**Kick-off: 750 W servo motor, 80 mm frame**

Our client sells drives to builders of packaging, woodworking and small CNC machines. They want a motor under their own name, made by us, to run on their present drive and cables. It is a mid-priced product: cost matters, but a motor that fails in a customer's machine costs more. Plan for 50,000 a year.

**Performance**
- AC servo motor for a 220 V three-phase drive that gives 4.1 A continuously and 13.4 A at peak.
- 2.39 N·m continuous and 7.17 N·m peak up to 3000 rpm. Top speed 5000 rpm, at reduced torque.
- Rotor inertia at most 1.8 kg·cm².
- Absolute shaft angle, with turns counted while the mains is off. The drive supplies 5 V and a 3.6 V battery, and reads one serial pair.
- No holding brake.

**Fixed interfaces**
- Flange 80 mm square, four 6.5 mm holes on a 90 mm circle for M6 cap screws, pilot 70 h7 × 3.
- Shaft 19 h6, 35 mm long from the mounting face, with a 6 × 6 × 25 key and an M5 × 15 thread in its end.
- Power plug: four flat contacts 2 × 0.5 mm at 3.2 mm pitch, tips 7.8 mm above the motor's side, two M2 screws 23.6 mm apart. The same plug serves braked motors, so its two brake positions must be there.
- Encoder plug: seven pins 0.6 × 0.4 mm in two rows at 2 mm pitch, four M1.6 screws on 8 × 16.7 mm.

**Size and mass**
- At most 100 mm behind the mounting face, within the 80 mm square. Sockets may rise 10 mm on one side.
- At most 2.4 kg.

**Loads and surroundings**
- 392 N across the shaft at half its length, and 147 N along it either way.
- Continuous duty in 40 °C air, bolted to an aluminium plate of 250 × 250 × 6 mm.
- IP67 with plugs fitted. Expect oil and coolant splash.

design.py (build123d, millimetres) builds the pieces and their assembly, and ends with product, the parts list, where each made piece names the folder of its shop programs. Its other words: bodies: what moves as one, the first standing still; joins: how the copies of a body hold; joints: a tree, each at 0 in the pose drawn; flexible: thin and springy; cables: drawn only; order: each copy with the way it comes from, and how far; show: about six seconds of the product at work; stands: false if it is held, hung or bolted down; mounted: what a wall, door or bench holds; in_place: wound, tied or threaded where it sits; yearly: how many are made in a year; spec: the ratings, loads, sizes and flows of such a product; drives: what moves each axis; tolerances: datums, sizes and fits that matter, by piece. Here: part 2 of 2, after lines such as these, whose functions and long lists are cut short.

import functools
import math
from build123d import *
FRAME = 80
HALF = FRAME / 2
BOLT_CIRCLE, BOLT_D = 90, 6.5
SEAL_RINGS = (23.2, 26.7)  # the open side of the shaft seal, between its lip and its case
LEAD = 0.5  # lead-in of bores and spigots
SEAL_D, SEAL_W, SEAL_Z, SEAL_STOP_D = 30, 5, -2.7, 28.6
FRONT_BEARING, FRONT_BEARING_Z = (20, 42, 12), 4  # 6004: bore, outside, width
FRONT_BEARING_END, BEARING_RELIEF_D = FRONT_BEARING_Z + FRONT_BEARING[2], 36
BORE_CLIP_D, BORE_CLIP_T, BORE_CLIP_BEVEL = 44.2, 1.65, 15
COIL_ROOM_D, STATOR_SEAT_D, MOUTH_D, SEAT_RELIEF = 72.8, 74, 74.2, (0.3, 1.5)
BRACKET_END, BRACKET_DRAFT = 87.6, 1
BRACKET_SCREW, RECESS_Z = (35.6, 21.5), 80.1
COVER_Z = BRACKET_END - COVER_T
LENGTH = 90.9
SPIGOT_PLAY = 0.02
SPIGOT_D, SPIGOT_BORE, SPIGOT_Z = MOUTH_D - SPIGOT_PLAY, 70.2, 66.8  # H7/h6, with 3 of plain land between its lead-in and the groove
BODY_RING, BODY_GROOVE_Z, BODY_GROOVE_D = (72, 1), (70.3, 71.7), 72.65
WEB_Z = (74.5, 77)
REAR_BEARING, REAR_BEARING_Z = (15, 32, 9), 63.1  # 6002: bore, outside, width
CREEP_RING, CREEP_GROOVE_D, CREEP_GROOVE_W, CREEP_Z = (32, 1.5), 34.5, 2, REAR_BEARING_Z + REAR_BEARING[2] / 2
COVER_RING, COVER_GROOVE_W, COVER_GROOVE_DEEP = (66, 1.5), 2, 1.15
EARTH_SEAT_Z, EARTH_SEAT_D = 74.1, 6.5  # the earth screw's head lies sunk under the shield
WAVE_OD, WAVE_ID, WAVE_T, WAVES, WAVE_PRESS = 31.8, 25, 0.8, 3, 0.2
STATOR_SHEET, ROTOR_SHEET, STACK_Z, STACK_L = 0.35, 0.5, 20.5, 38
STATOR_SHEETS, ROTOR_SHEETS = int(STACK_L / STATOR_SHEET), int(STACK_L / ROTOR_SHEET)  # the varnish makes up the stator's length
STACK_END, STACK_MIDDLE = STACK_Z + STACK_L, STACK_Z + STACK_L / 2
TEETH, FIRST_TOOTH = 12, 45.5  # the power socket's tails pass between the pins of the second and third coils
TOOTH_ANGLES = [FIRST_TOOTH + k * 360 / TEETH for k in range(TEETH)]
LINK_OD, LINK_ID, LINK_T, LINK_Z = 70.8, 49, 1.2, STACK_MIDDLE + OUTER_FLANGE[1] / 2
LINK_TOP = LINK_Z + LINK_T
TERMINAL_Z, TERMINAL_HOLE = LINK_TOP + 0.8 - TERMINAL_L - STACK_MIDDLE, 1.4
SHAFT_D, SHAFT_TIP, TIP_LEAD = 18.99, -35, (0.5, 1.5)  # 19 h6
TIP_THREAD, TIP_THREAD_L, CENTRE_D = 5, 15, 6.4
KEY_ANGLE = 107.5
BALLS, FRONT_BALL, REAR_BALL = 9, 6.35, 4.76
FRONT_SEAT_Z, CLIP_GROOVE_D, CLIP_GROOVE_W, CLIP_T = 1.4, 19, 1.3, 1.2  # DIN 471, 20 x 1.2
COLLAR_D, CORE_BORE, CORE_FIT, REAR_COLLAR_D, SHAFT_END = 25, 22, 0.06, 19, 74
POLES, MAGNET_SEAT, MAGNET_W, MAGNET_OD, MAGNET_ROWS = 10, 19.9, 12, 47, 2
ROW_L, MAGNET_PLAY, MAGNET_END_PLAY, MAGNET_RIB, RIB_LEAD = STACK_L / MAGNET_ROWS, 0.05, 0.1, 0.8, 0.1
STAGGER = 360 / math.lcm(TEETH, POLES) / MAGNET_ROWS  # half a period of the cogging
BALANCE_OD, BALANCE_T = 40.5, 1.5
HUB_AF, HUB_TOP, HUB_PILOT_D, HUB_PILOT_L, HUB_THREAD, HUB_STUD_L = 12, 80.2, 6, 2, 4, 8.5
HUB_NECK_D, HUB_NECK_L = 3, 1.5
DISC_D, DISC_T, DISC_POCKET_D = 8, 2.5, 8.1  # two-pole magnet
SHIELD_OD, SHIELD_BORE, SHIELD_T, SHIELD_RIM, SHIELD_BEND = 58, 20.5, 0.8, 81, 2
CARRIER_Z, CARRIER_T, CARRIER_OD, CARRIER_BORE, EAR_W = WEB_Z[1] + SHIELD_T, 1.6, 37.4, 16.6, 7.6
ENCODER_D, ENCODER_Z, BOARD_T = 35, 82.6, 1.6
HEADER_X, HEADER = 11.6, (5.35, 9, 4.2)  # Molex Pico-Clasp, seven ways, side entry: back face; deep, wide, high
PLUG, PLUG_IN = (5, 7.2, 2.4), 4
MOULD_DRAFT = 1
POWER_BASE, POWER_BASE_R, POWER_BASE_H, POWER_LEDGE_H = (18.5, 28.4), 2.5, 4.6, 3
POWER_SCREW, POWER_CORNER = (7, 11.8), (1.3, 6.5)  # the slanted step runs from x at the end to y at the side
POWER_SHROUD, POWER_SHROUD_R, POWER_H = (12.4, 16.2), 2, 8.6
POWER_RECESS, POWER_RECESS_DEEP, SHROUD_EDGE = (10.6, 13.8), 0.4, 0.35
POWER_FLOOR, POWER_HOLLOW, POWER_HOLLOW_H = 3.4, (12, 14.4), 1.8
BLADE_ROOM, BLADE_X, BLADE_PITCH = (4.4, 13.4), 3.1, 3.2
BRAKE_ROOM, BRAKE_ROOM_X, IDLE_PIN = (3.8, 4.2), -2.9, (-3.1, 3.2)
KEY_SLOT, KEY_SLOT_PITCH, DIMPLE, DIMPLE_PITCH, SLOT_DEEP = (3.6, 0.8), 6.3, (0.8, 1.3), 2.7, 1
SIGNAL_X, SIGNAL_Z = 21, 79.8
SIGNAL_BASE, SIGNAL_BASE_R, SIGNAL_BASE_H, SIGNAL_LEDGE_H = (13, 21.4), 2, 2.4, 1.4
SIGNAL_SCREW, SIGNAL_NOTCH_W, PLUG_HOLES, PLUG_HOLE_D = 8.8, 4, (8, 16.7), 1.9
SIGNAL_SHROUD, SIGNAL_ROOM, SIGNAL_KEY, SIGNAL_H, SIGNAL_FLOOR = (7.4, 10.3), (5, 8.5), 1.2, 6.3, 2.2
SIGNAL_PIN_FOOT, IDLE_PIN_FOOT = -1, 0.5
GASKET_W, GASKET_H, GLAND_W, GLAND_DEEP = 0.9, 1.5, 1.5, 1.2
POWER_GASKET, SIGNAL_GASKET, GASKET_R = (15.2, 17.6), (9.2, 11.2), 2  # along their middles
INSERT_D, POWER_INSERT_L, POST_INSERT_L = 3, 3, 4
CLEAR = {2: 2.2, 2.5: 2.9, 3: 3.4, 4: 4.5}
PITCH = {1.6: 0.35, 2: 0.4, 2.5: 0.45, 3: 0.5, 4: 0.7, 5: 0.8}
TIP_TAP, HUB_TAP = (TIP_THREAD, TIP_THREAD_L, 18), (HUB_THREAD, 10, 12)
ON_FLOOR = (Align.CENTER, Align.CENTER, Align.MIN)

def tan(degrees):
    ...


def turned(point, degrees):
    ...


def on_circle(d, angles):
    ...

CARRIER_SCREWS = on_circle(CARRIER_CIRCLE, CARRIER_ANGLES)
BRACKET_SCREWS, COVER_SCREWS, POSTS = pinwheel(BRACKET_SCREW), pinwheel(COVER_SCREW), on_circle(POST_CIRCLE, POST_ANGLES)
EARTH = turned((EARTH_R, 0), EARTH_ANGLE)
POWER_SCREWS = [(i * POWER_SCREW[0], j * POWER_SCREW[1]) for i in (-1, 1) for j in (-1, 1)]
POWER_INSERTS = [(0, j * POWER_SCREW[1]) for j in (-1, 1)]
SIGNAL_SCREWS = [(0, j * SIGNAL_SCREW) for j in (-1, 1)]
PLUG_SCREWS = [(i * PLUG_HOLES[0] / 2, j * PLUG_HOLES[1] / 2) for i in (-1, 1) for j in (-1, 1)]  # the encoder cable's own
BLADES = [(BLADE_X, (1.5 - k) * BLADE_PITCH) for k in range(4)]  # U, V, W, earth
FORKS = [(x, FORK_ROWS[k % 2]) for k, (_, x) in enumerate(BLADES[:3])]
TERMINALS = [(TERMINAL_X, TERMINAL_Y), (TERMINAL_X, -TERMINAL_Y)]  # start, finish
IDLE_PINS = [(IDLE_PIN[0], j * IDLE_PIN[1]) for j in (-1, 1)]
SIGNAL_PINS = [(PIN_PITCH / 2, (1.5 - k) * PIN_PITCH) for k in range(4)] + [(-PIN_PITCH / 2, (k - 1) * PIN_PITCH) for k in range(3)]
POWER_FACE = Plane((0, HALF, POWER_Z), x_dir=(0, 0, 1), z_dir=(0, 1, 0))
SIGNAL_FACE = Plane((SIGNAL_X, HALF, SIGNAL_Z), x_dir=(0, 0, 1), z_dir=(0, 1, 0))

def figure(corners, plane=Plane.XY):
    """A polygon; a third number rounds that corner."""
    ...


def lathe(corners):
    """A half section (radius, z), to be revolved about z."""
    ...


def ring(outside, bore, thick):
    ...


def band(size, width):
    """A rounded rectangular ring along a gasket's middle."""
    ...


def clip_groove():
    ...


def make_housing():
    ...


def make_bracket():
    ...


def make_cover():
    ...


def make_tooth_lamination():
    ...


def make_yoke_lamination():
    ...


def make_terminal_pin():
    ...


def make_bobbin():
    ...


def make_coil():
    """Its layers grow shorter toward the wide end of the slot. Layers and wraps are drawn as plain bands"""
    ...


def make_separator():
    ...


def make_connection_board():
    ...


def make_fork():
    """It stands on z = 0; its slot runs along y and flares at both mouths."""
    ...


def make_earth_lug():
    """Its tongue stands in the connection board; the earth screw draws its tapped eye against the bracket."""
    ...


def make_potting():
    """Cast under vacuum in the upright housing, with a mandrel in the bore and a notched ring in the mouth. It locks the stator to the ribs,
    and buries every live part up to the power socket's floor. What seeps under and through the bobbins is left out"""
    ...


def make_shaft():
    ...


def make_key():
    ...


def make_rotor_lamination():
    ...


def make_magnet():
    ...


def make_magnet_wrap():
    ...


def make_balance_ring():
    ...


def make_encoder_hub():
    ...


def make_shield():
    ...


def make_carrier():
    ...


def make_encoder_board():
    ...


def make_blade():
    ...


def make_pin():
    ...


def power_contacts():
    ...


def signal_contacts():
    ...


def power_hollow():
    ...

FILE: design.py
@functools.cache
def power_socket_body():
    with BuildPart() as socket:
        with BuildSketch():
            RectangleRounded(*POWER_BASE, POWER_BASE_R)
        extrude(amount=POWER_BASE_H, taper=MOULD_DRAFT)
        x, y = POWER_BASE[0] / 2, POWER_BASE[1] / 2
        for i in (-1, 1):
            for j in (-1, 1):
                corner = figure([(i * POWER_CORNER[0], j * y), (i * x, j * POWER_CORNER[1]), (i * x, j * y)])
                extrude(Pos(0, 0, POWER_LEDGE_H) * corner, amount=POWER_BASE_H, taper=-MOULD_DRAFT, mode=Mode.SUBTRACT)
        with BuildSketch(Plane.XY.offset(POWER_BASE_H)):
            RectangleRounded(*POWER_SHROUD, POWER_SHROUD_R)
        extrude(amount=POWER_H - POWER_BASE_H, taper=MOULD_DRAFT)
        chamfer(socket.edges().group_by(Axis.Z)[-1], SHROUD_EDGE)
        with BuildSketch(Plane.XY.offset(POWER_H)):
            RectangleRounded(*POWER_RECESS, 1)
        extrude(amount=-POWER_RECESS_DEEP, taper=MOULD_DRAFT, mode=Mode.SUBTRACT)
        with BuildSketch(Plane.XY.offset(POWER_H)):
            with Locations((BLADE_X - 0.1, 0)):
                RectangleRounded(*BLADE_ROOM, 0.8)
            with Locations(*[(BRAKE_ROOM_X, y) for _, y in IDLE_PINS]):
                RectangleRounded(*BRAKE_ROOM, 0.3)
        extrude(amount=POWER_FLOOR - POWER_H, taper=MOULD_DRAFT, mode=Mode.SUBTRACT)
        with BuildSketch(Plane.XY.offset(POWER_H)):  # coding slots
            with Locations((BRAKE_ROOM_X, 0)), GridLocations(0, KEY_SLOT_PITCH, 1, 3):
                Rectangle(*KEY_SLOT)
            with Locations((-0.1, 0)), GridLocations(0, DIMPLE_PITCH, 1, 5):
                Rectangle(*DIMPLE)
        extrude(amount=-SLOT_DEEP, taper=MOULD_DRAFT, mode=Mode.SUBTRACT)
        add(power_hollow(), mode=Mode.SUBTRACT)
        extrude(band(POWER_GASKET, GLAND_W), amount=GLAND_DEEP, mode=Mode.SUBTRACT)
        with Locations(*POWER_SCREWS):
            Hole(CLEAR[2] / 2)
        with Locations(*[(*p, POWER_BASE_H) for p in POWER_INSERTS]):
            Hole(INSERT_D / 2, POWER_INSERT_L + 0.7)
    return socket.part


def make_power_socket():
    with BuildPart() as socket:
        add(power_socket_body())
        add(power_contacts(), mode=Mode.SUBTRACT)
    return socket.part


@functools.cache
def signal_socket_body():
    x, y = SIGNAL_ROOM[0] / 2, SIGNAL_ROOM[1] / 2
    room = figure([(x, -y, 0.3), (x, y, 0.3), (SIGNAL_KEY - x, y), (-x, y - SIGNAL_KEY), (-x, SIGNAL_KEY - y), (SIGNAL_KEY - x, -y)])
    with BuildPart() as socket:
        with BuildSketch():
            RectangleRounded(*SIGNAL_BASE, SIGNAL_BASE_R)
        extrude(amount=SIGNAL_BASE_H, taper=MOULD_DRAFT)
        with BuildSketch(Plane.XY.offset(SIGNAL_BASE_H)):
            RectangleRounded(*SIGNAL_SHROUD, 1)
        extrude(amount=SIGNAL_H - SIGNAL_BASE_H, taper=MOULD_DRAFT)
        chamfer(socket.edges().group_by(Axis.Z)[-1], SHROUD_EDGE)
        extrude(Pos(0, 0, SIGNAL_H) * room, amount=SIGNAL_FLOOR - SIGNAL_H, taper=MOULD_DRAFT, mode=Mode.SUBTRACT)
        with BuildSketch(Plane.XY.offset(SIGNAL_LEDGE_H)):
            with Locations(*SIGNAL_SCREWS):
                Rectangle(SIGNAL_NOTCH_W, SIGNAL_NOTCH_W)
        extrude(amount=SIGNAL_BASE_H - SIGNAL_LEDGE_H, taper=-MOULD_DRAFT, mode=Mode.SUBTRACT)
        extrude(band(SIGNAL_GASKET, GLAND_W), amount=GLAND_DEEP, mode=Mode.SUBTRACT)
        with Locations(*SIGNAL_SCREWS):
            Hole(CLEAR[2] / 2)
        with Locations(*PLUG_SCREWS):
            Hole(PLUG_HOLE_D / 2)
    return socket.part


def make_encoder_socket():
    with BuildPart() as socket:
        add(signal_socket_body())
        add(signal_contacts(), mode=Mode.SUBTRACT)
    return socket.part


def gasket(size):
    """Drawn free: the motor's face squeezes it by a fifth."""
    with BuildPart() as part:
        extrude(Pos(0, 0, GLAND_DEEP) * band(size, GASKET_W), amount=-GASKET_H)
    return part.part


def make_power_gasket():
    return gasket(POWER_GASKET)


def make_encoder_gasket():
    return gasket(SIGNAL_GASKET)


# ---------------------------------------------------------------- bought parts
def screw(d, length, head_d, head_h, drive, dome, washers=()):
    """It bears on z = 0; washers (across, thick) are captive under the head."""
    side, z = [(0, -length), (d / 2 - 0.12 * d, -length), (d / 2, 0.12 * d - length), (d / 2, 0)], 0
    for across, thick in washers:
        side, z = side + [(across / 2, z), (across / 2, z + thick)], z + thick
    top = z + head_h
    with BuildPart() as part:
        revolve(lathe(side + [(head_d / 2, z), (head_d / 2, top, dome), (0, top)]), Axis.Z)
        with BuildSketch(Plane.XY.offset(top)):
            if drive:
                RegularPolygon(drive / 2, 6, major_radius=False)
            else:
                Rectangle(0.6 * head_d, 0.15 * head_d)
                Rectangle(0.15 * head_d, 0.6 * head_d)
        extrude(amount=-0.6 * head_h, mode=Mode.SUBTRACT)
    return part.part


def bearing_rings(size, ball):
    """The inner ring with its balls, and the outer ring with its seals. The cage is left out"""
    bore, outside, width = size
    pitch, land = (bore + outside) / 4, 0.32 * ball
    with BuildPart() as inner:
        revolve(lathe([(bore / 2, 0, 0.3), (pitch - land, 0), (pitch - land, width), (bore / 2, width, 0.3)]), Axis.Z)
        with Locations((0, 0, width / 2)):
            Torus(pitch, ball / 2 - 0.1, mode=Mode.SUBTRACT)
            with PolarLocations(pitch, BALLS):
                Sphere(ball / 2)
    with BuildPart() as outer:
        lip, seal = pitch - land + 0.1, (0.3, 0.9)
        side = [(outside / 2, 0, 0.4), (pitch + land + 0.8, 0), (pitch + land + 0.8, seal[0]), (lip, seal[0]), (lip, seal[1]), (pitch + land, seal[1])]
        revolve(lathe(side + [(c[0], width - c[1], *c[2:]) for c in side[::-1]]), Axis.Z)
        with Locations((0, 0, width / 2)):
            Torus(pitch, ball / 2 + 0.02, mode=Mode.SUBTRACT)
    return inner.part, outer.part


def o_ring(bore, cord):
    with BuildPart() as part:
        Torus((bore + cord) / 2, cord / 2)
    return part.part


def make_shaft_seal():
    """Rubber-cased. Its sprung lip faces outward, so that water and oil press it shut; grease lies between it and the second lip.
    The lips are drawn into the shaft and the case into its seat."""
    r, out, web = SHAFT_D / 2, SEAL_D / 2 + 0.1, SEAL_W - 1.4
    lips = [(r + 0.9, SEAL_W), (r + 0.9, SEAL_W - 0.7), (r - 0.1, web + 0.3), (r - 0.1, web + 0.1), (r + 0.8, web - 0.4), (r - 0.15, 1.5), (r - 0.15, 1.2), (r + 0.7, 0.4)]
    with BuildPart() as seal:
        revolve(lathe([
            *lips, (SEAL_RINGS[0] / 2, 0.4), (SEAL_RINGS[0] / 2, web), (SEAL_RINGS[1] / 2, web), (SEAL_RINGS[1] / 2, 0),
            (out - 0.35, 0), (out, 0.35), (out, SEAL_W - LEAD), (out - 0.3, SEAL_W)]), Axis.Z)
    return seal.part


def make_shaft_circlip():
    r = CLIP_GROOVE_D / 2
    with BuildPart() as clip:
        with BuildSketch():
            with Locations((-0.5, 0)):
                Circle(r + 2.1)
            with Locations(*on_circle(2 * r + 4, (-14, 14))):
                Circle(2)
                Circle(0.9, mode=Mode.SUBTRACT)
            Circle(r, mode=Mode.SUBTRACT)
            Rectangle(HALF, 2, align=(Align.MIN, Align.CENTER), mode=Mode.SUBTRACT)
        extrude(amount=CLIP_T)
    return clip.part


def make_bore_circlip():
    r = BORE_CLIP_D / 2
    with BuildPart() as clip:
        with BuildSketch():
            Circle(r)
            with Locations((0.9, 0)):
                Circle(r - 3.2, mode=Mode.SUBTRACT)
            with Locations(*on_circle(2 * r - 6.2, (-25, 25))):
                Circle(2.8)
                Circle(1.25, mode=Mode.SUBTRACT)
            Rectangle(HALF, 11, align=(Align.MIN, Align.CENTER), mode=Mode.SUBTRACT)
        extrude(amount=BORE_CLIP_T)
        add(Pos(0, 0, -FRONT_BEARING_END) * clip_groove(), mode=Mode.INTERSECT)  # the bevel
    return clip.part


def make_wave_washer():
    """Two nested turns, drawn as one; free, it is 4.2 high. Its crests are drawn into the bearing's outer ring,
    which they press forward with 178 N: more than the rated thrust."""
    high = WEB_Z[0] - REAR_BEARING_Z - REAR_BEARING[2] + WAVE_PRESS - WAVE_T
    with BuildLine() as rims:
        for d in (WAVE_ID, WAVE_OD):
            Spline([(*turned((d / 2, 0), a), -high * (1 - math.cos(math.radians(WAVES * a))) / 2) for a in range(0, 360, 10)], periodic=True)
    with BuildPart() as washer:
        add(Solid.extrude(Face.make_surface_from_curves(*rims.edges()), (0, 0, -WAVE_T)))
    return washer.part


def make_insert(length):
    with BuildPart() as insert:
        with Locations((0, 0, -length)):
            add(ring(INSERT_D, 2, length))
    return insert.part


def make_encoder_magnet():
    with BuildPart() as magnet:
        Cylinder(DISC_D / 2, DISC_T, align=ON_FLOOR)
        chamfer(magnet.edges().filter_by(GeomType.CIRCLE), 0.2)
    return magnet.part


def make_header():
    with BuildPart() as header:
        Box(*HEADER, align=(Align.MIN, Align.CENTER, Align.MIN))
        with Locations((HEADER[0] - PLUG_IN, 0, HEADER[2] / 2)):
            add(make_plug(), mode=Mode.SUBTRACT)
    return header.part


def make_plug():
    with BuildPart() as plug:
        Box(*PLUG, align=(Align.MIN, Align.CENTER, Align.CENTER))
        with Locations((0, 0, -PLUG[2] / 4)):  # ribs low on both sides key it
            Box(PLUG[0], PLUG[1] + 0.8, PLUG[2] / 2, align=(Align.MIN, Align.CENTER, Align.CENTER))
    return plug.part


# ---------------------------------------------------------------- assembly
MOTOR = Plane((0, 0, HALF), x_dir=(0, 0, 1), z_dir=(1, 0, 0)).location
ROTOR = MOTOR * Rot(0, 0, KEY_ANGLE)
POWER, SIGNAL = MOTOR * POWER_FACE.location, MOTOR * SIGNAL_FACE.location
STATOR_SHEET_Z, ROTOR_SHEET_Z = ([STACK_Z + k * STACK_L / count for k in range(count)] for count in (STATOR_SHEETS, ROTOR_SHEETS))
ENCODER_TOP = ENCODER_Z + BOARD_T
BOBBIN_PLACES = [MOTOR * Pos(0, 0, STACK_MIDDLE) * Rot(0, 0, a) for a in TOOTH_ANGLES]
CORE_PLACES = [Pos(0, 0, z) if z < STACK_MIDDLE else Pos(0, 0, z + ROTOR_SHEET) * Rot(0, 0, STAGGER) * Rot(180, 0, 0) for z in ROTOR_SHEET_Z]
PLUG_AT = (HEADER_X + HEADER[0] - PLUG_IN, 0, ENCODER_TOP + HEADER[2] / 2)
COVER_SCREW_L, CARRIER_SCREW_L, POWER_SCREW_L, SIGNAL_SCREW_L, EARTH_SCREW_L = 7, 6.8, 5.5, 5.6, 4.6  # past their washers

if __name__ == "__main__":
    tooth, yoke, core = make_tooth_lamination(), make_yoke_lamination(), make_rotor_lamination()
    bobbin, coil, magnet, balance_ring = make_bobbin(), make_coil(), make_magnet(), make_balance_ring()
    blade, pin, terminal_pin, separator, fork = make_blade(), make_pin(), make_terminal_pin(), make_separator(), make_fork()
    front_inner, front_outer = bearing_rings(FRONT_BEARING, FRONT_BALL)
    rear_inner, rear_outer = bearing_rings(REAR_BEARING, REAR_BALL)
    bracket_screw = screw(4, 16, 7, 4, 3, 0.5)
    carrier_screw = screw(3, CARRIER_SCREW_L, 5.5, 2, 0, 1.2, ((6, 0.5), (5.3, 0.7)))
    earth_screw = screw(3, EARTH_SCREW_L, 5.6, 2.4, 0, 1.3, ((6, 0.4),))
    board_screw = screw(2, 5, 4, 1.6, 0, 0.9)
    cover_screw = screw(2.5, COVER_SCREW_L, 4.4, 1.7, 0, 1, ((5.4, 0.5), (3.9, 0.5)))
    power_screw = screw(2, POWER_SCREW_L, 3.8, 1.6, 0, 0.8, ((4.3, 0.5),))
    signal_screw = screw(2, SIGNAL_SCREW_L, 3.5, 1.3, 0, 0.7, ((3.6, 0.4),))
    socket_insert, post_insert = make_insert(POWER_INSERT_L), make_insert(POST_INSERT_L)
    assembly = Compound(children=[
        MOTOR * make_housing(),  # Housing-1
        MOTOR * make_bracket(),  # Rear bracket-1
        MOTOR * make_cover(),  # Encoder cover-1
        MOTOR * Pos(0, 0, SEAL_Z) * make_shaft_seal(),  # Shaft seal-1
        MOTOR * Pos(0, 0, FRONT_BEARING_Z) * front_outer,  # Front bearing outer-1
        ROTOR * Pos(0, 0, FRONT_BEARING_Z) * front_inner,  # Front bearing inner-1
        MOTOR * Pos(0, 0, REAR_BEARING_Z) * rear_outer,  # Rear bearing outer-1
        ROTOR * Pos(0, 0, REAR_BEARING_Z) * rear_inner,  # Rear bearing inner-1
        MOTOR * Pos(0, 0, FRONT_BEARING_END) * make_bore_circlip(),  # Bore circlip-1
        MOTOR * Pos(0, 0, WEB_Z[0]) * make_wave_washer(),  # Wave washer-1
        MOTOR * Pos(0, 0, sum(BODY_GROOVE_Z) / 2) * o_ring(BODY_GROOVE_D, BODY_RING[1]),  # Body O-ring-1
        MOTOR * Pos(0, 0, CREEP_Z) * o_ring(CREEP_GROOVE_D - 2 * CREEP_RING[1], CREEP_RING[1]),  # Bearing O-ring-1
        MOTOR * Pos(0, 0, COVER_Z - COVER_GROOVE_DEEP / 2) * o_ring(*COVER_RING),  # Cover O-ring-1
        *[MOTOR * Pos(*p, RECESS_Z) * bracket_screw for p in BRACKET_SCREWS],  # Bracket screw
        *[MOTOR * Pos(*p, BRACKET_END) * cover_screw for p in COVER_SCREWS],  # Cover screw
        *[MOTOR * Pos(0, 0, z) * Rot(0, 0, FIRST_TOOTH) * tooth for z in STATOR_SHEET_Z],  # Tooth lamination
        *[MOTOR * Pos(0, 0, z) * Rot(0, 0, FIRST_TOOTH) * yoke for z in STATOR_SHEET_Z],  # Yoke lamination
        *[place * bobbin for place in BOBBIN_PLACES],  # Bobbin
        *[place * Pos(*p, TERMINAL_Z) * terminal_pin for place in BOBBIN_PLACES for p in TERMINALS],  # Terminal pin
        *[place * coil for place in BOBBIN_PLACES],  # Coil
        *[place * Rot(0, 0, 180 / TEETH) * separator for place in BOBBIN_PLACES],  # Phase separator
        MOTOR * make_potting(),  # Potting-1
        MOTOR * Pos(0, 0, LINK_Z) * make_connection_board(),  # Connection board-1
        *[MOTOR * Pos(*p, LINK_TOP) * fork for p in FORKS],  # Fork terminal
        ROTOR * make_shaft(),  # Shaft-1
        ROTOR * make_key(),  # Key-1
        ROTOR * Pos(0, 0, FRONT_BEARING_Z - CLIP_T) * make_shaft_circlip(),  # Shaft circlip-1
        *[ROTOR * place * core for place in CORE_PLACES],  # Rotor lamination
        *[ROTOR * Pos(0, 0, STACK_Z + row * ROW_L + MAGNET_END_PLAY) * Rot(0, 0, STAGGER * row + 360 * k / POLES) * magnet for row in range(MAGNET_ROWS) for k in range(POLES)],  # Magnet
        ROTOR * Pos(0, 0, STACK_Z) * make_magnet_wrap(),  # Magnet wrap-1
        *[ROTOR * Pos(0, 0, z) * balance_ring for z in (STACK_Z - BALANCE_T, STACK_END)],  # Balance ring
        ROTOR * make_encoder_hub(),  # Encoder hub-1
        ROTOR * Pos(0, 0, HUB_TOP - DISC_T) * make_encoder_magnet(),  # Encoder magnet-1
        MOTOR * make_shield(),  # Magnetic shield-1
        MOTOR * make_carrier(),  # Encoder carrier-1
        *[MOTOR * Pos(*p, CARRIER_Z + CARRIER_T) * carrier_screw for p in CARRIER_SCREWS],  # Carrier screw
        *[MOTOR * Pos(*p, ENCODER_Z) * post_insert for p in POSTS],  # Carrier insert
        MOTOR * Pos(0, 0, ENCODER_Z) * make_encoder_board(),  # Encoder board-1
        *[MOTOR * Pos(*p, ENCODER_TOP) * board_screw for p in POSTS],  # Board screw
        MOTOR * Pos(HEADER_X, 0, ENCODER_TOP) * make_header(),  # Board header-1
        MOTOR * Pos(*PLUG_AT) * make_plug(),  # Harness plug-1
        MOTOR * make_earth_lug(),  # Earth lug-1
        MOTOR * Pos(*EARTH, EARTH_SEAT_Z) * earth_screw,  # Earth screw-1
        POWER * make_power_socket(),  # Power socket-1
        POWER * make_power_gasket(),  # Power gasket-1
        *[POWER * Pos(*p) * blade for p in BLADES],  # Power blade
        *[POWER * Pos(*p, POWER_BASE_H) * socket_insert for p in POWER_INSERTS],  # Socket insert
        *[POWER * Pos(*p, POWER_LEDGE_H) * power_screw for p in POWER_SCREWS],  # Power socket screw
        SIGNAL * make_encoder_socket(),  # Encoder socket-1
        SIGNAL * make_encoder_gasket(),  # Encoder gasket-1
        *[SIGNAL * Pos(*p, SIGNAL_PIN_FOOT) * pin for p in SIGNAL_PINS],  # Contact pin
        *[POWER * Pos(*p, IDLE_PIN_FOOT) * pin for p in IDLE_PINS],  # Contact pin
        *[SIGNAL * Pos(*p, SIGNAL_LEDGE_H) * signal_screw for p in SIGNAL_SCREWS],  # Encoder socket screw
    ])


# ---------------------------------------------------------------- product
def placed(point):
    return list((MOTOR * Pos(*point)).position)


def wire(d, colour, corners):
    """A lead inside the motor along straights, with bends of a little over three diameters."""
    spots = [Vector(*placed(c)) for c in corners]
    ways = [(b - a).normalized() for a, b in zip(spots, spots[1:])]
    through = [(spots[0], ways[0])]
    for spot, way_in, way_out in zip(spots[1:], ways, ways[1:]):
        leg = 3.05 * d * tan(way_in.get_angle(way_out) / 2)
        through += [(spot - way_in * leg, way_in), (spot + way_out * leg, way_out)]
    through.append((spots[-1], ways[-1]))
    return {"d": d, "finish": f"{colour} plastic", "through": [["frame", list(p), list(w)] for p, w in through]}


def signal_lead(way, pin_number, colour):
    """From a way of the plug round the chamber and through the bracket's slot to the socket's pin."""
    y, (dz, dx) = way - (len(SIGNAL_PINS) + 1) / 2, SIGNAL_PINS[pin_number - 1]
    x, bend, high, low = SIGNAL_X + dx, SIGNAL_X + dx + 3.5, PLUG_AT[2], SHIELD_RIM + 1
    return wire(0.7, colour, [(PLUG_AT[0] + PLUG[0], y, high), (bend, y, high), (bend, 7, high), (x, 15, low), (x, 27, low),
                              (x, 35, SIGNAL_Z + dz), (x, HALF + SIGNAL_PIN_FOOT, SIGNAL_Z + dz)])


HARNESS = [(1, "green"), (7, "white"), (2, "red"), (6, "brown"), (3, "black"), (5, "yellow"), (4, "blue")]  # socket pin on each way of the plug


def copies(name, count, first=1):
    return [f"{name}-{k}" for k in range(first, first + count)]


def put(names, way=None, travel=15):
    step = {"put": [names] if isinstance(names, str) else names}
    return step | {"from": way, "travel": travel} if way else step


def stacked(names):
    return [put(copy, REAR if k else None, 5) for k, copy in enumerate(names)]


def bonded(names):
    return [[a, b, "glue"] for a, b in zip(names, names[1:])]


def outward(degrees):
    return list(Vector(*placed(turned((1, 0, 0), degrees))) - Vector(*placed((0, 0, 0))))


def made(folder, material, finish, **more):
    return {"folder": folder, "material": material, "finish": finish, **more}


def bought_screw(name, finish, d, length, grams):
    return {"bought": name, "finish": finish, "material": "steel", "grams": grams,
            "threads": [{"male": True, "d": d, "pitch": PITCH[d], "from": [0, 0, 0], "to": [0, 0, -length]}]}


def fkm_ring(size):
    return {"bought": "ORING {}x{}".format(*size), "material": "rubber FKM"}


def thread(male, d, z0, z1):
    return [{"male": male, "d": d, "pitch": PITCH[d], "from": [0, 0, z0], "to": [0, 0, z1]}]


REAR, FRONT, OUT, IN = [1, 0, 0], [-1, 0, 0], [0, -1, 0], [0, 1, 0]
STAR, YOKE, CORE = copies("Tooth lamination", STATOR_SHEETS), copies("Yoke lamination", STATOR_SHEETS), copies("Rotor lamination", ROTOR_SHEETS)
MAGNETS, BOBBINS, COILS = copies("Magnet", POLES * MAGNET_ROWS), copies("Bobbin", TEETH), copies("Coil", TEETH)
COIL_PINS = [copies("Terminal pin", 2, 2 * k + 1) for k in range(TEETH)]
SEPARATORS, FORK_TERMINALS, POWER_BLADES = copies("Phase separator", TEETH), copies("Fork terminal", len(FORKS)), copies("Power blade", len(BLADES))
POWER_CONTACTS = POWER_BLADES + copies("Contact pin", len(IDLE_PINS), len(SIGNAL_PINS) + 1)
SIGNAL_CONTACTS = copies("Contact pin", len(SIGNAL_PINS))
BLACK, SOCKET_BLACK = "#20212b paint", "#1b1d28 plastic"
FRONT_6004, REAR_6002 = ({"bought": f"deep-groove ball bearing {name}", "finish": "steel", "material": "bearing steel 100Cr6"} for name in ("6004-2RS C3 20x42x12", "6002-2RS C3 15x32x9"))
# With its magnets at 100 C the motor gives 2.4 N m at 4.1 A, and 7.5 N m at 13.4 A
RATED, PEAK, TOP_RPM = 2.39, 7.17, 5000

product = {
    "name": "AC servo motor 750 W, 80 mm frame, with absolute encoder",
    "yearly": 50000,
    "pieces": {
        "Housing": made("housing", "aluminium A380", "#c9ccd3 paint"),
        "Rear bracket": made("rear_bracket", "aluminium A380", BLACK),
        "Encoder cover": made("encoder_cover", "steel DC01", BLACK),
        "Tooth lamination": made("tooth_lamination", "electrical steel M270-35A", "#70757c steel"),
        "Yoke lamination": made("yoke_lamination", "electrical steel M270-35A", "#70757c steel"),
        "Bobbin": made("bobbin", "PBT-GF30 V0", "#e8e2cf plastic"),
        "Coil": {"bought": "enamelled copper wire 0.67, grade 1, class H, 4.4 m; wound 32 V 4.1 A", "finish": "copper", "material": "copper", "grams": 14},
        "Terminal pin": {"bought": "square coil-former pin 0.8 x 6.5, pointed, tinned", "finish": "tin", "material": "phosphor bronze", "grams": 0.04},
        "Phase separator": {"bought": "aramid insulating paper Nomex 410, 0.25 x 9.5, cut 47 long", "finish": "#efe6c8 plastic", "material": "aramid paper", "grams": 0.1},
        "Fork terminal": {"bought": "slotted solder terminal 2.4 with 0.5 slot, for a 1.7 hole, tinned", "finish": "tin", "material": "brass", "grams": 0.1},
        "Earth lug": made("earth_lug", "brass C260", "tin"),
        "Potting": {"bought": "heat-conducting epoxy potting resin, class F", "finish": "black plastic", "material": "epoxy resin", "grams": 87},
        "Connection board": made("connection_board", "FR4", "green plastic"),
        "Shaft": made("shaft", "steel C45", "steel", threads=thread(False, HUB_THREAD, SHAFT_END - HUB_PILOT_L - LEAD, SHAFT_END - HUB_TAP[1])),
        "Key": made("key", "steel C45", "steel"),
        "Rotor lamination": made("rotor_lamination", "electrical steel M400-50A", "#70757c steel"),
        "Balance ring": made("balance_ring", "stainless steel 304", "stainless steel"),
        "Encoder hub": made("encoder_hub", "brass C360", "brass", threads=thread(True, HUB_THREAD, SHAFT_END - HUB_PILOT_L - HUB_NECK_L, SHAFT_END - HUB_STUD_L)),
        "Magnetic shield": made("magnetic_shield", "steel DC01", "zinc steel"),
        "Encoder carrier": made("encoder_carrier", "PBT-GF30", "black plastic"),
        "Encoder board": made("encoder_board", "FR4", "green plastic"),
        "Power socket": made("power_socket", "PBT-GF30 V0", SOCKET_BLACK),
        "Encoder socket": made("encoder_socket", "PBT-GF30 V0", SOCKET_BLACK),
        "Power blade": made("power_blade", "brass C260", "gold"),
        "Contact pin": made("contact_pin", "brass C260", "gold"),
        "Power gasket": made("power_gasket", "rubber FKM", "black rubber"),
        "Encoder gasket": made("encoder_gasket", "rubber FKM", "black rubber"),
        "Magnet": {"bought": "NdFeB N48SH loaf magnet 18.8 x 12 x 3.6", "finish": "nickel", "material": "neodymium", "grams": 5.6},
        "Magnet wrap": {"bought": "glass-fibre banding tape 0.2, with resin", "finish": "#d8c47a plastic", "material": "glass fibre", "grams": 2},
        "Encoder magnet": {"bought": "NdFeB N35SH disc magnet 8 x 2.5, magnetised across its diameter, to 150 C", "finish": "nickel", "material": "neodymium", "grams": 0.9},
        "Front bearing outer": {**FRONT_6004, "grams": 36},
        "Front bearing inner": {**FRONT_6004, "grams": 33},
        "Rear bearing outer": {**REAR_6002, "grams": 16},
        "Rear bearing inner": {**REAR_6002, "grams": 14},
        "Shaft circlip": {"bought": "circlip DIN 471 20x1.2", "finish": "blackened steel", "material": "spring steel", "grams": 1.3, "flexible": True},
        "Bore circlip": {"bought": "bevelled circlip for a 42 bore, 1.65 thick, 15 degrees", "finish": "blackened steel", "material": "spring steel", "grams": 5.1, "flexible": True},
        "Wave washer": {"bought": "nested wave spring, two turns of 0.4, 25 x 31.8, 178 N at 2.4 high", "finish": "blackened steel", "material": "spring steel", "grams": 2, "flexible": True},
        "Shaft seal": {"bought": "radial shaft seal TC 19x30x5 FKM, stainless spring, greased", "finish": "black rubber", "material": "rubber FKM", "grams": 4},
        "Body O-ring": fkm_ring(BODY_RING),
        "Bearing O-ring": fkm_ring(CREEP_RING),
        "Cover O-ring": fkm_ring(COVER_RING),
        "Bracket screw": {"bought": "ISO4762 M4x16", "finish": "blackened steel"},
        "Board screw": {"bought": "ISO7045 M2x5"},
        "Earth screw": bought_screw("pan head screw ISO 7045 M3x5 with captive serrated lock washer", "zinc steel", 3, EARTH_SCREW_L, 0.7),
        "Carrier screw": bought_screw("pan head screw M3x8 with captive spring and plain washers, JIS B 1188", "blackened steel", 3, CARRIER_SCREW_L, 0.9),
        "Cover screw": bought_screw("pan head screw M2.5x8 with captive spring and plain washers, JIS B 1188", "blackened steel", 2.5, COVER_SCREW_L, 0.6),
        "Power socket screw": bought_screw("pan head screw ISO 7045 M2x6 with captive conical washer, stainless, thread precoated with sealant", "stainless steel", 2, POWER_SCREW_L, 0.3),
        "Encoder socket screw": bought_screw("pan head screw M2x6 with captive spring washer, JIS B 1188, stainless", "stainless steel", 2, SIGNAL_SCREW_L, 0.2),
        "Socket insert": {"bought": "INSERT M2x3"},
        "Carrier insert": {"bought": "INSERT M2x4"},
        "Board header": {"bought": "Molex Pico-Clasp 202396-0707 header, 7 ways, 50 V 1 A, to 105 C", "finish": "#e9dfc4 plastic", "material": "PA9T", "grams": 0.2},
        "Harness plug": {"bought": "Molex Pico-Clasp 501330-0700 plug with crimp contacts, 50 V 1 A, to 105 C", "finish": "white plastic", "material": "PBT", "grams": 0.1},
    },
    "bodies": {
        "frame": ["Housing-1"],
        "rotor": ["Shaft-1", "Key-1", "Shaft circlip-1", "Front bearing inner-1", "Rear bearing inner-1", "Magnet wrap-1", "Encoder hub-1", "Encoder magnet-1",
                  *copies("Balance ring", 2), *CORE, *MAGNETS],
    },

    "joins": [
        *bonded(STAR), *bonded(YOKE), *bonded(CORE),  # bonding varnish, baked under pressure
        *[[y, "Housing-1", "press"] for y, z in zip(YOKE, STATOR_SHEET_Z) if z >= STACK_Z + SEAT_RELIEF[1]],  # the housing is shrunk on hot
        *[[t, y, "glue"] for t, y in zip(STAR, YOKE)],  # dovetails, set in resin
        *[[b, f"Tooth lamination-{STATOR_SHEETS // 2}", "glue"] for b in BOBBINS],  # the resin holds each bobbin along its whole tooth
        *[[c, b, "linked"] for c, b in zip(COILS, BOBBINS)],
        *[join for pins, b, c in zip(COIL_PINS, BOBBINS, COILS) for p in pins for join in ([p, b, "overmould"], [c, p, "solder"], [p, "Connection board-1", "solder"])],
        *[join for t, blade in zip([*FORK_TERMINALS, "Earth lug-1"], POWER_BLADES) for join in ([t, "Connection board-1", "solder"], [blade, t, "solder"])],
        *[["Potting-1", wetted, "glue"] for wetted in ("Housing-1", "Connection board-1", "Yoke lamination-1", "Power socket-1", "Earth lug-1", *SEPARATORS)],
        *[[r, "Shaft-1", "press"] for r in CORE + copies("Balance ring", 2)],  # on a straight knurl, which is drawn plain
        *[[f"Rotor lamination-{(2 * (k // POLES) + 1) * ROTOR_SHEETS // 4}", m, "glue"] for k, m in enumerate(MAGNETS)],  # along its whole flat of the core
        *[["Magnet wrap-1", m, "glue"] for m in MAGNETS],
        ["Front bearing inner-1", "Shaft-1", "press"], ["Rear bearing inner-1", "Shaft-1", "press"], ["Key-1", "Shaft-1", "press"],
        ["Front bearing outer-1", "Housing-1", "press"],  # with retaining compound, which holds it when the seat is hot
        ["Encoder hub-1", "Shaft-1", "glue"],  # screwed in with thread locker, as are the screws that have no lock washer
        ["Encoder magnet-1", "Encoder hub-1", "glue"], ["Shaft seal-1", "Housing-1", "press"],
        *[[c, "Power socket-1", "overmould"] for c in POWER_CONTACTS],
        *[[c, "Encoder socket-1", "overmould"] for c in SIGNAL_CONTACTS],
        *[[i, "Power socket-1", "press"] for i in copies("Socket insert", 2)],  # knurled, and melted in
        *[[i, "Encoder carrier-1", "press"] for i in copies("Carrier insert", 2)],  # knurled, and melted in
        ["Board header-1", "Encoder board-1", "solder"],
        ["Harness plug-1", "Board header-1", "press"],  # held by its latch, and pulled by hand
    ],
    "joints": [{"name": "shaft", "type": "hinge", "on": "frame", "moves": "rotor", "at": placed((0, 0, 0)), "axis": REAR}],
    "drives": [{"joint": "shaft", "by": ["Tooth lamination-1", "Magnet-1"], "rated": RATED, "peak": PEAK, "speed": TOP_RPM * 6, "brake": False}],
    # Supply, all from the separate drive. It limits current and overload; the fuse and the emergency stop's contactor lie in its mains lead.
    #   U, V, W: 220 V three-phase, 4.1 A rated, 13.4 A peak; blades 1 to 3, their tails soldered in the forks of the connection board, twelve coils in star
    #   earth: blade 4, its tail soldered to the earth lug, which a screw of its own draws against the bracket; that is bolted bare to the housing
    #   encoder: 5 V, 0.1 A on pins 2 and 3, through a diode against swapped leads; RS-485 on pins 4 and 5; 3.6 V battery on pins 6 and 7; shield on pin 1; seven ETFE wires to the board's header
    #   no brake, winding thermometer or fan: the two brake pins lie idle; the encoder reports its own heat and the battery's voltage
    # The encoder's wires come soldered to their socket, and their plug goes in through the bracket's slot; they are drawn without slack
    "cables": [signal_lead(way, pin_number, colour) for way, (pin_number, colour) in enumerate(HARNESS, 1)],
    "order": [
        *[{"group": f"wound bobbin {k + 1}", "steps": [put(pins), put(b, FRONT), {"put": [c], "in_place": "wound"}]}
          for k, (pins, b, c) in enumerate(zip(COIL_PINS, BOBBINS, COILS))],
        {"group": "links", "steps": [put("Connection board-1"), put(FORK_TERMINALS, REAR), put("Earth lug-1", REAR)]},
        {"group": "yoke", "steps": stacked(YOKE)},
        {"group": "stator", "steps": [
            *stacked(STAR),
            *[put(f"@wound bobbin {k + 1}", outward(a)) for k, a in enumerate(TOOTH_ANGLES)],
            put("@yoke", FRONT, 50), put(SEPARATORS, REAR, 52), put("@links", REAR)]},
        {"group": "core", "steps": stacked(CORE)},
        {"group": "rotor", "steps": [
            put("Shaft-1"), put("Balance ring-1", REAR, 55), put("@core", REAR, 55),
            *[put(m, outward(KEY_ANGLE + STAGGER * (k // POLES) + 360 * k / POLES), 8) for k, m in enumerate(MAGNETS)],
            put("Balance ring-2", REAR, 20),
            {"put": ["Magnet wrap-1"], "in_place": "wound"},
            put(["Rear bearing inner-1", "Rear bearing outer-1"], REAR)]},
        {"group": "bracket", "steps": [put("Rear bracket-1"), put("Body O-ring-1", FRONT), put("Wave washer-1", FRONT), put("Bearing O-ring-1", FRONT)]},
        {"group": "power socket", "steps": [
            put(POWER_CONTACTS), put("Power socket-1", OUT), put(copies("Socket insert", 2), OUT), put("Power gasket-1", IN)]},
        {"group": "encoder socket", "steps": [put(SIGNAL_CONTACTS), put("Encoder socket-1", OUT), put("Encoder gasket-1", IN)]},
        {"group": "hub", "steps": [put("Encoder hub-1"), put("Encoder magnet-1", REAR)]},
        {"group": "carrier", "steps": [put("Encoder carrier-1"), put(copies("Carrier insert", 2), REAR)]},
        {"group": "board", "steps": [put("Encoder board-1"), put("Board header-1", REAR)]},
        put("Housing-1"),
        put("@stator", REAR, 62),  # a fixture turns the forks to the window
        put("@power socket", OUT),
        put(copies("Power socket screw", 4), OUT),  # then the four tails are soldered, through the open rear end
        {"put": ["Potting-1"], "in_place": "poured"},
        put(["Front bearing outer-1", "Front bearing inner-1"], REAR, 75),
        put("Bore circlip-1", REAR, 65),
        put("@rotor", REAR, 115),  # a sleeve through the seal's seat backs the inner ring
        put("Shaft circlip-1", FRONT, 45),
        put("@bracket", REAR, 20),
        put(copies("Bracket screw", 4), REAR, 30),
        put("Earth screw-1", REAR, 20),
        put("Shaft seal-1", FRONT, 45),
        put("@hub", REAR, 25),
        put("Magnetic shield-1", REAR),
        put("@carrier", REAR),
        put(copies("Carrier screw", 2), REAR, 20),
        put("@board", REAR),
        put(copies("Board screw", 2), REAR),
        put("@encoder socket", OUT),
        put(copies("Encoder socket screw", 2), OUT),
        {"put": ["Harness plug-1"], "path": [[0, 0, 6], [12, 0, 0]]},
        put("Cover O-ring-1", REAR),
        put("Encoder cover-1", REAR),
        put(copies("Cover screw", 4), REAR),
        put("Key-1", outward(KEY_ANGLE)),
    ],
    "show": [
        {"move": {"shaft": 90}, "seconds": 0.8}, {"move": {"shaft": 270}, "seconds": 1}, {"move": {"shaft": -90}, "seconds": 1.4},
        {"move": {"shaft": 1080}, "seconds": 3, "steady": True},
    ],
    "stands": False,
    "mounted": ["Housing-1"],
    # The spigot keeps the shaft square to the mounting face
    "tolerances": {"Rear bracket": {"features": [{"at": [SPIGOT_D / 2, 0, (SPIGOT_Z + BODY_GROOVE_Z[0]) / 2], "size": [0, SPIGOT_PLAY]}]}},
    "spec": {
        "size": [LENGTH - SHAFT_TIP, FRAME + POWER_H, FRAME], "grams": 2120, "volts": 220, "watts": 750, "ip": 67,
        "mates": [["Housing-1", f"PCD {BOLT_CIRCLE}"], ["Shaft-1", f"M{TIP_THREAD}"]],
        "loads": [
            {"joint": "shaft", "newton_metres": PEAK},
            {"on": "Shaft-1", "newtons": 392, "way": [0, 0, -1], "at": placed((0, 0, SHAFT_TIP / 2))},
            {"on": "Shaft-1", "newtons": 147, "way": REAR, "at": placed((0, 0, SHAFT_TIP))},
        ],
    },
}
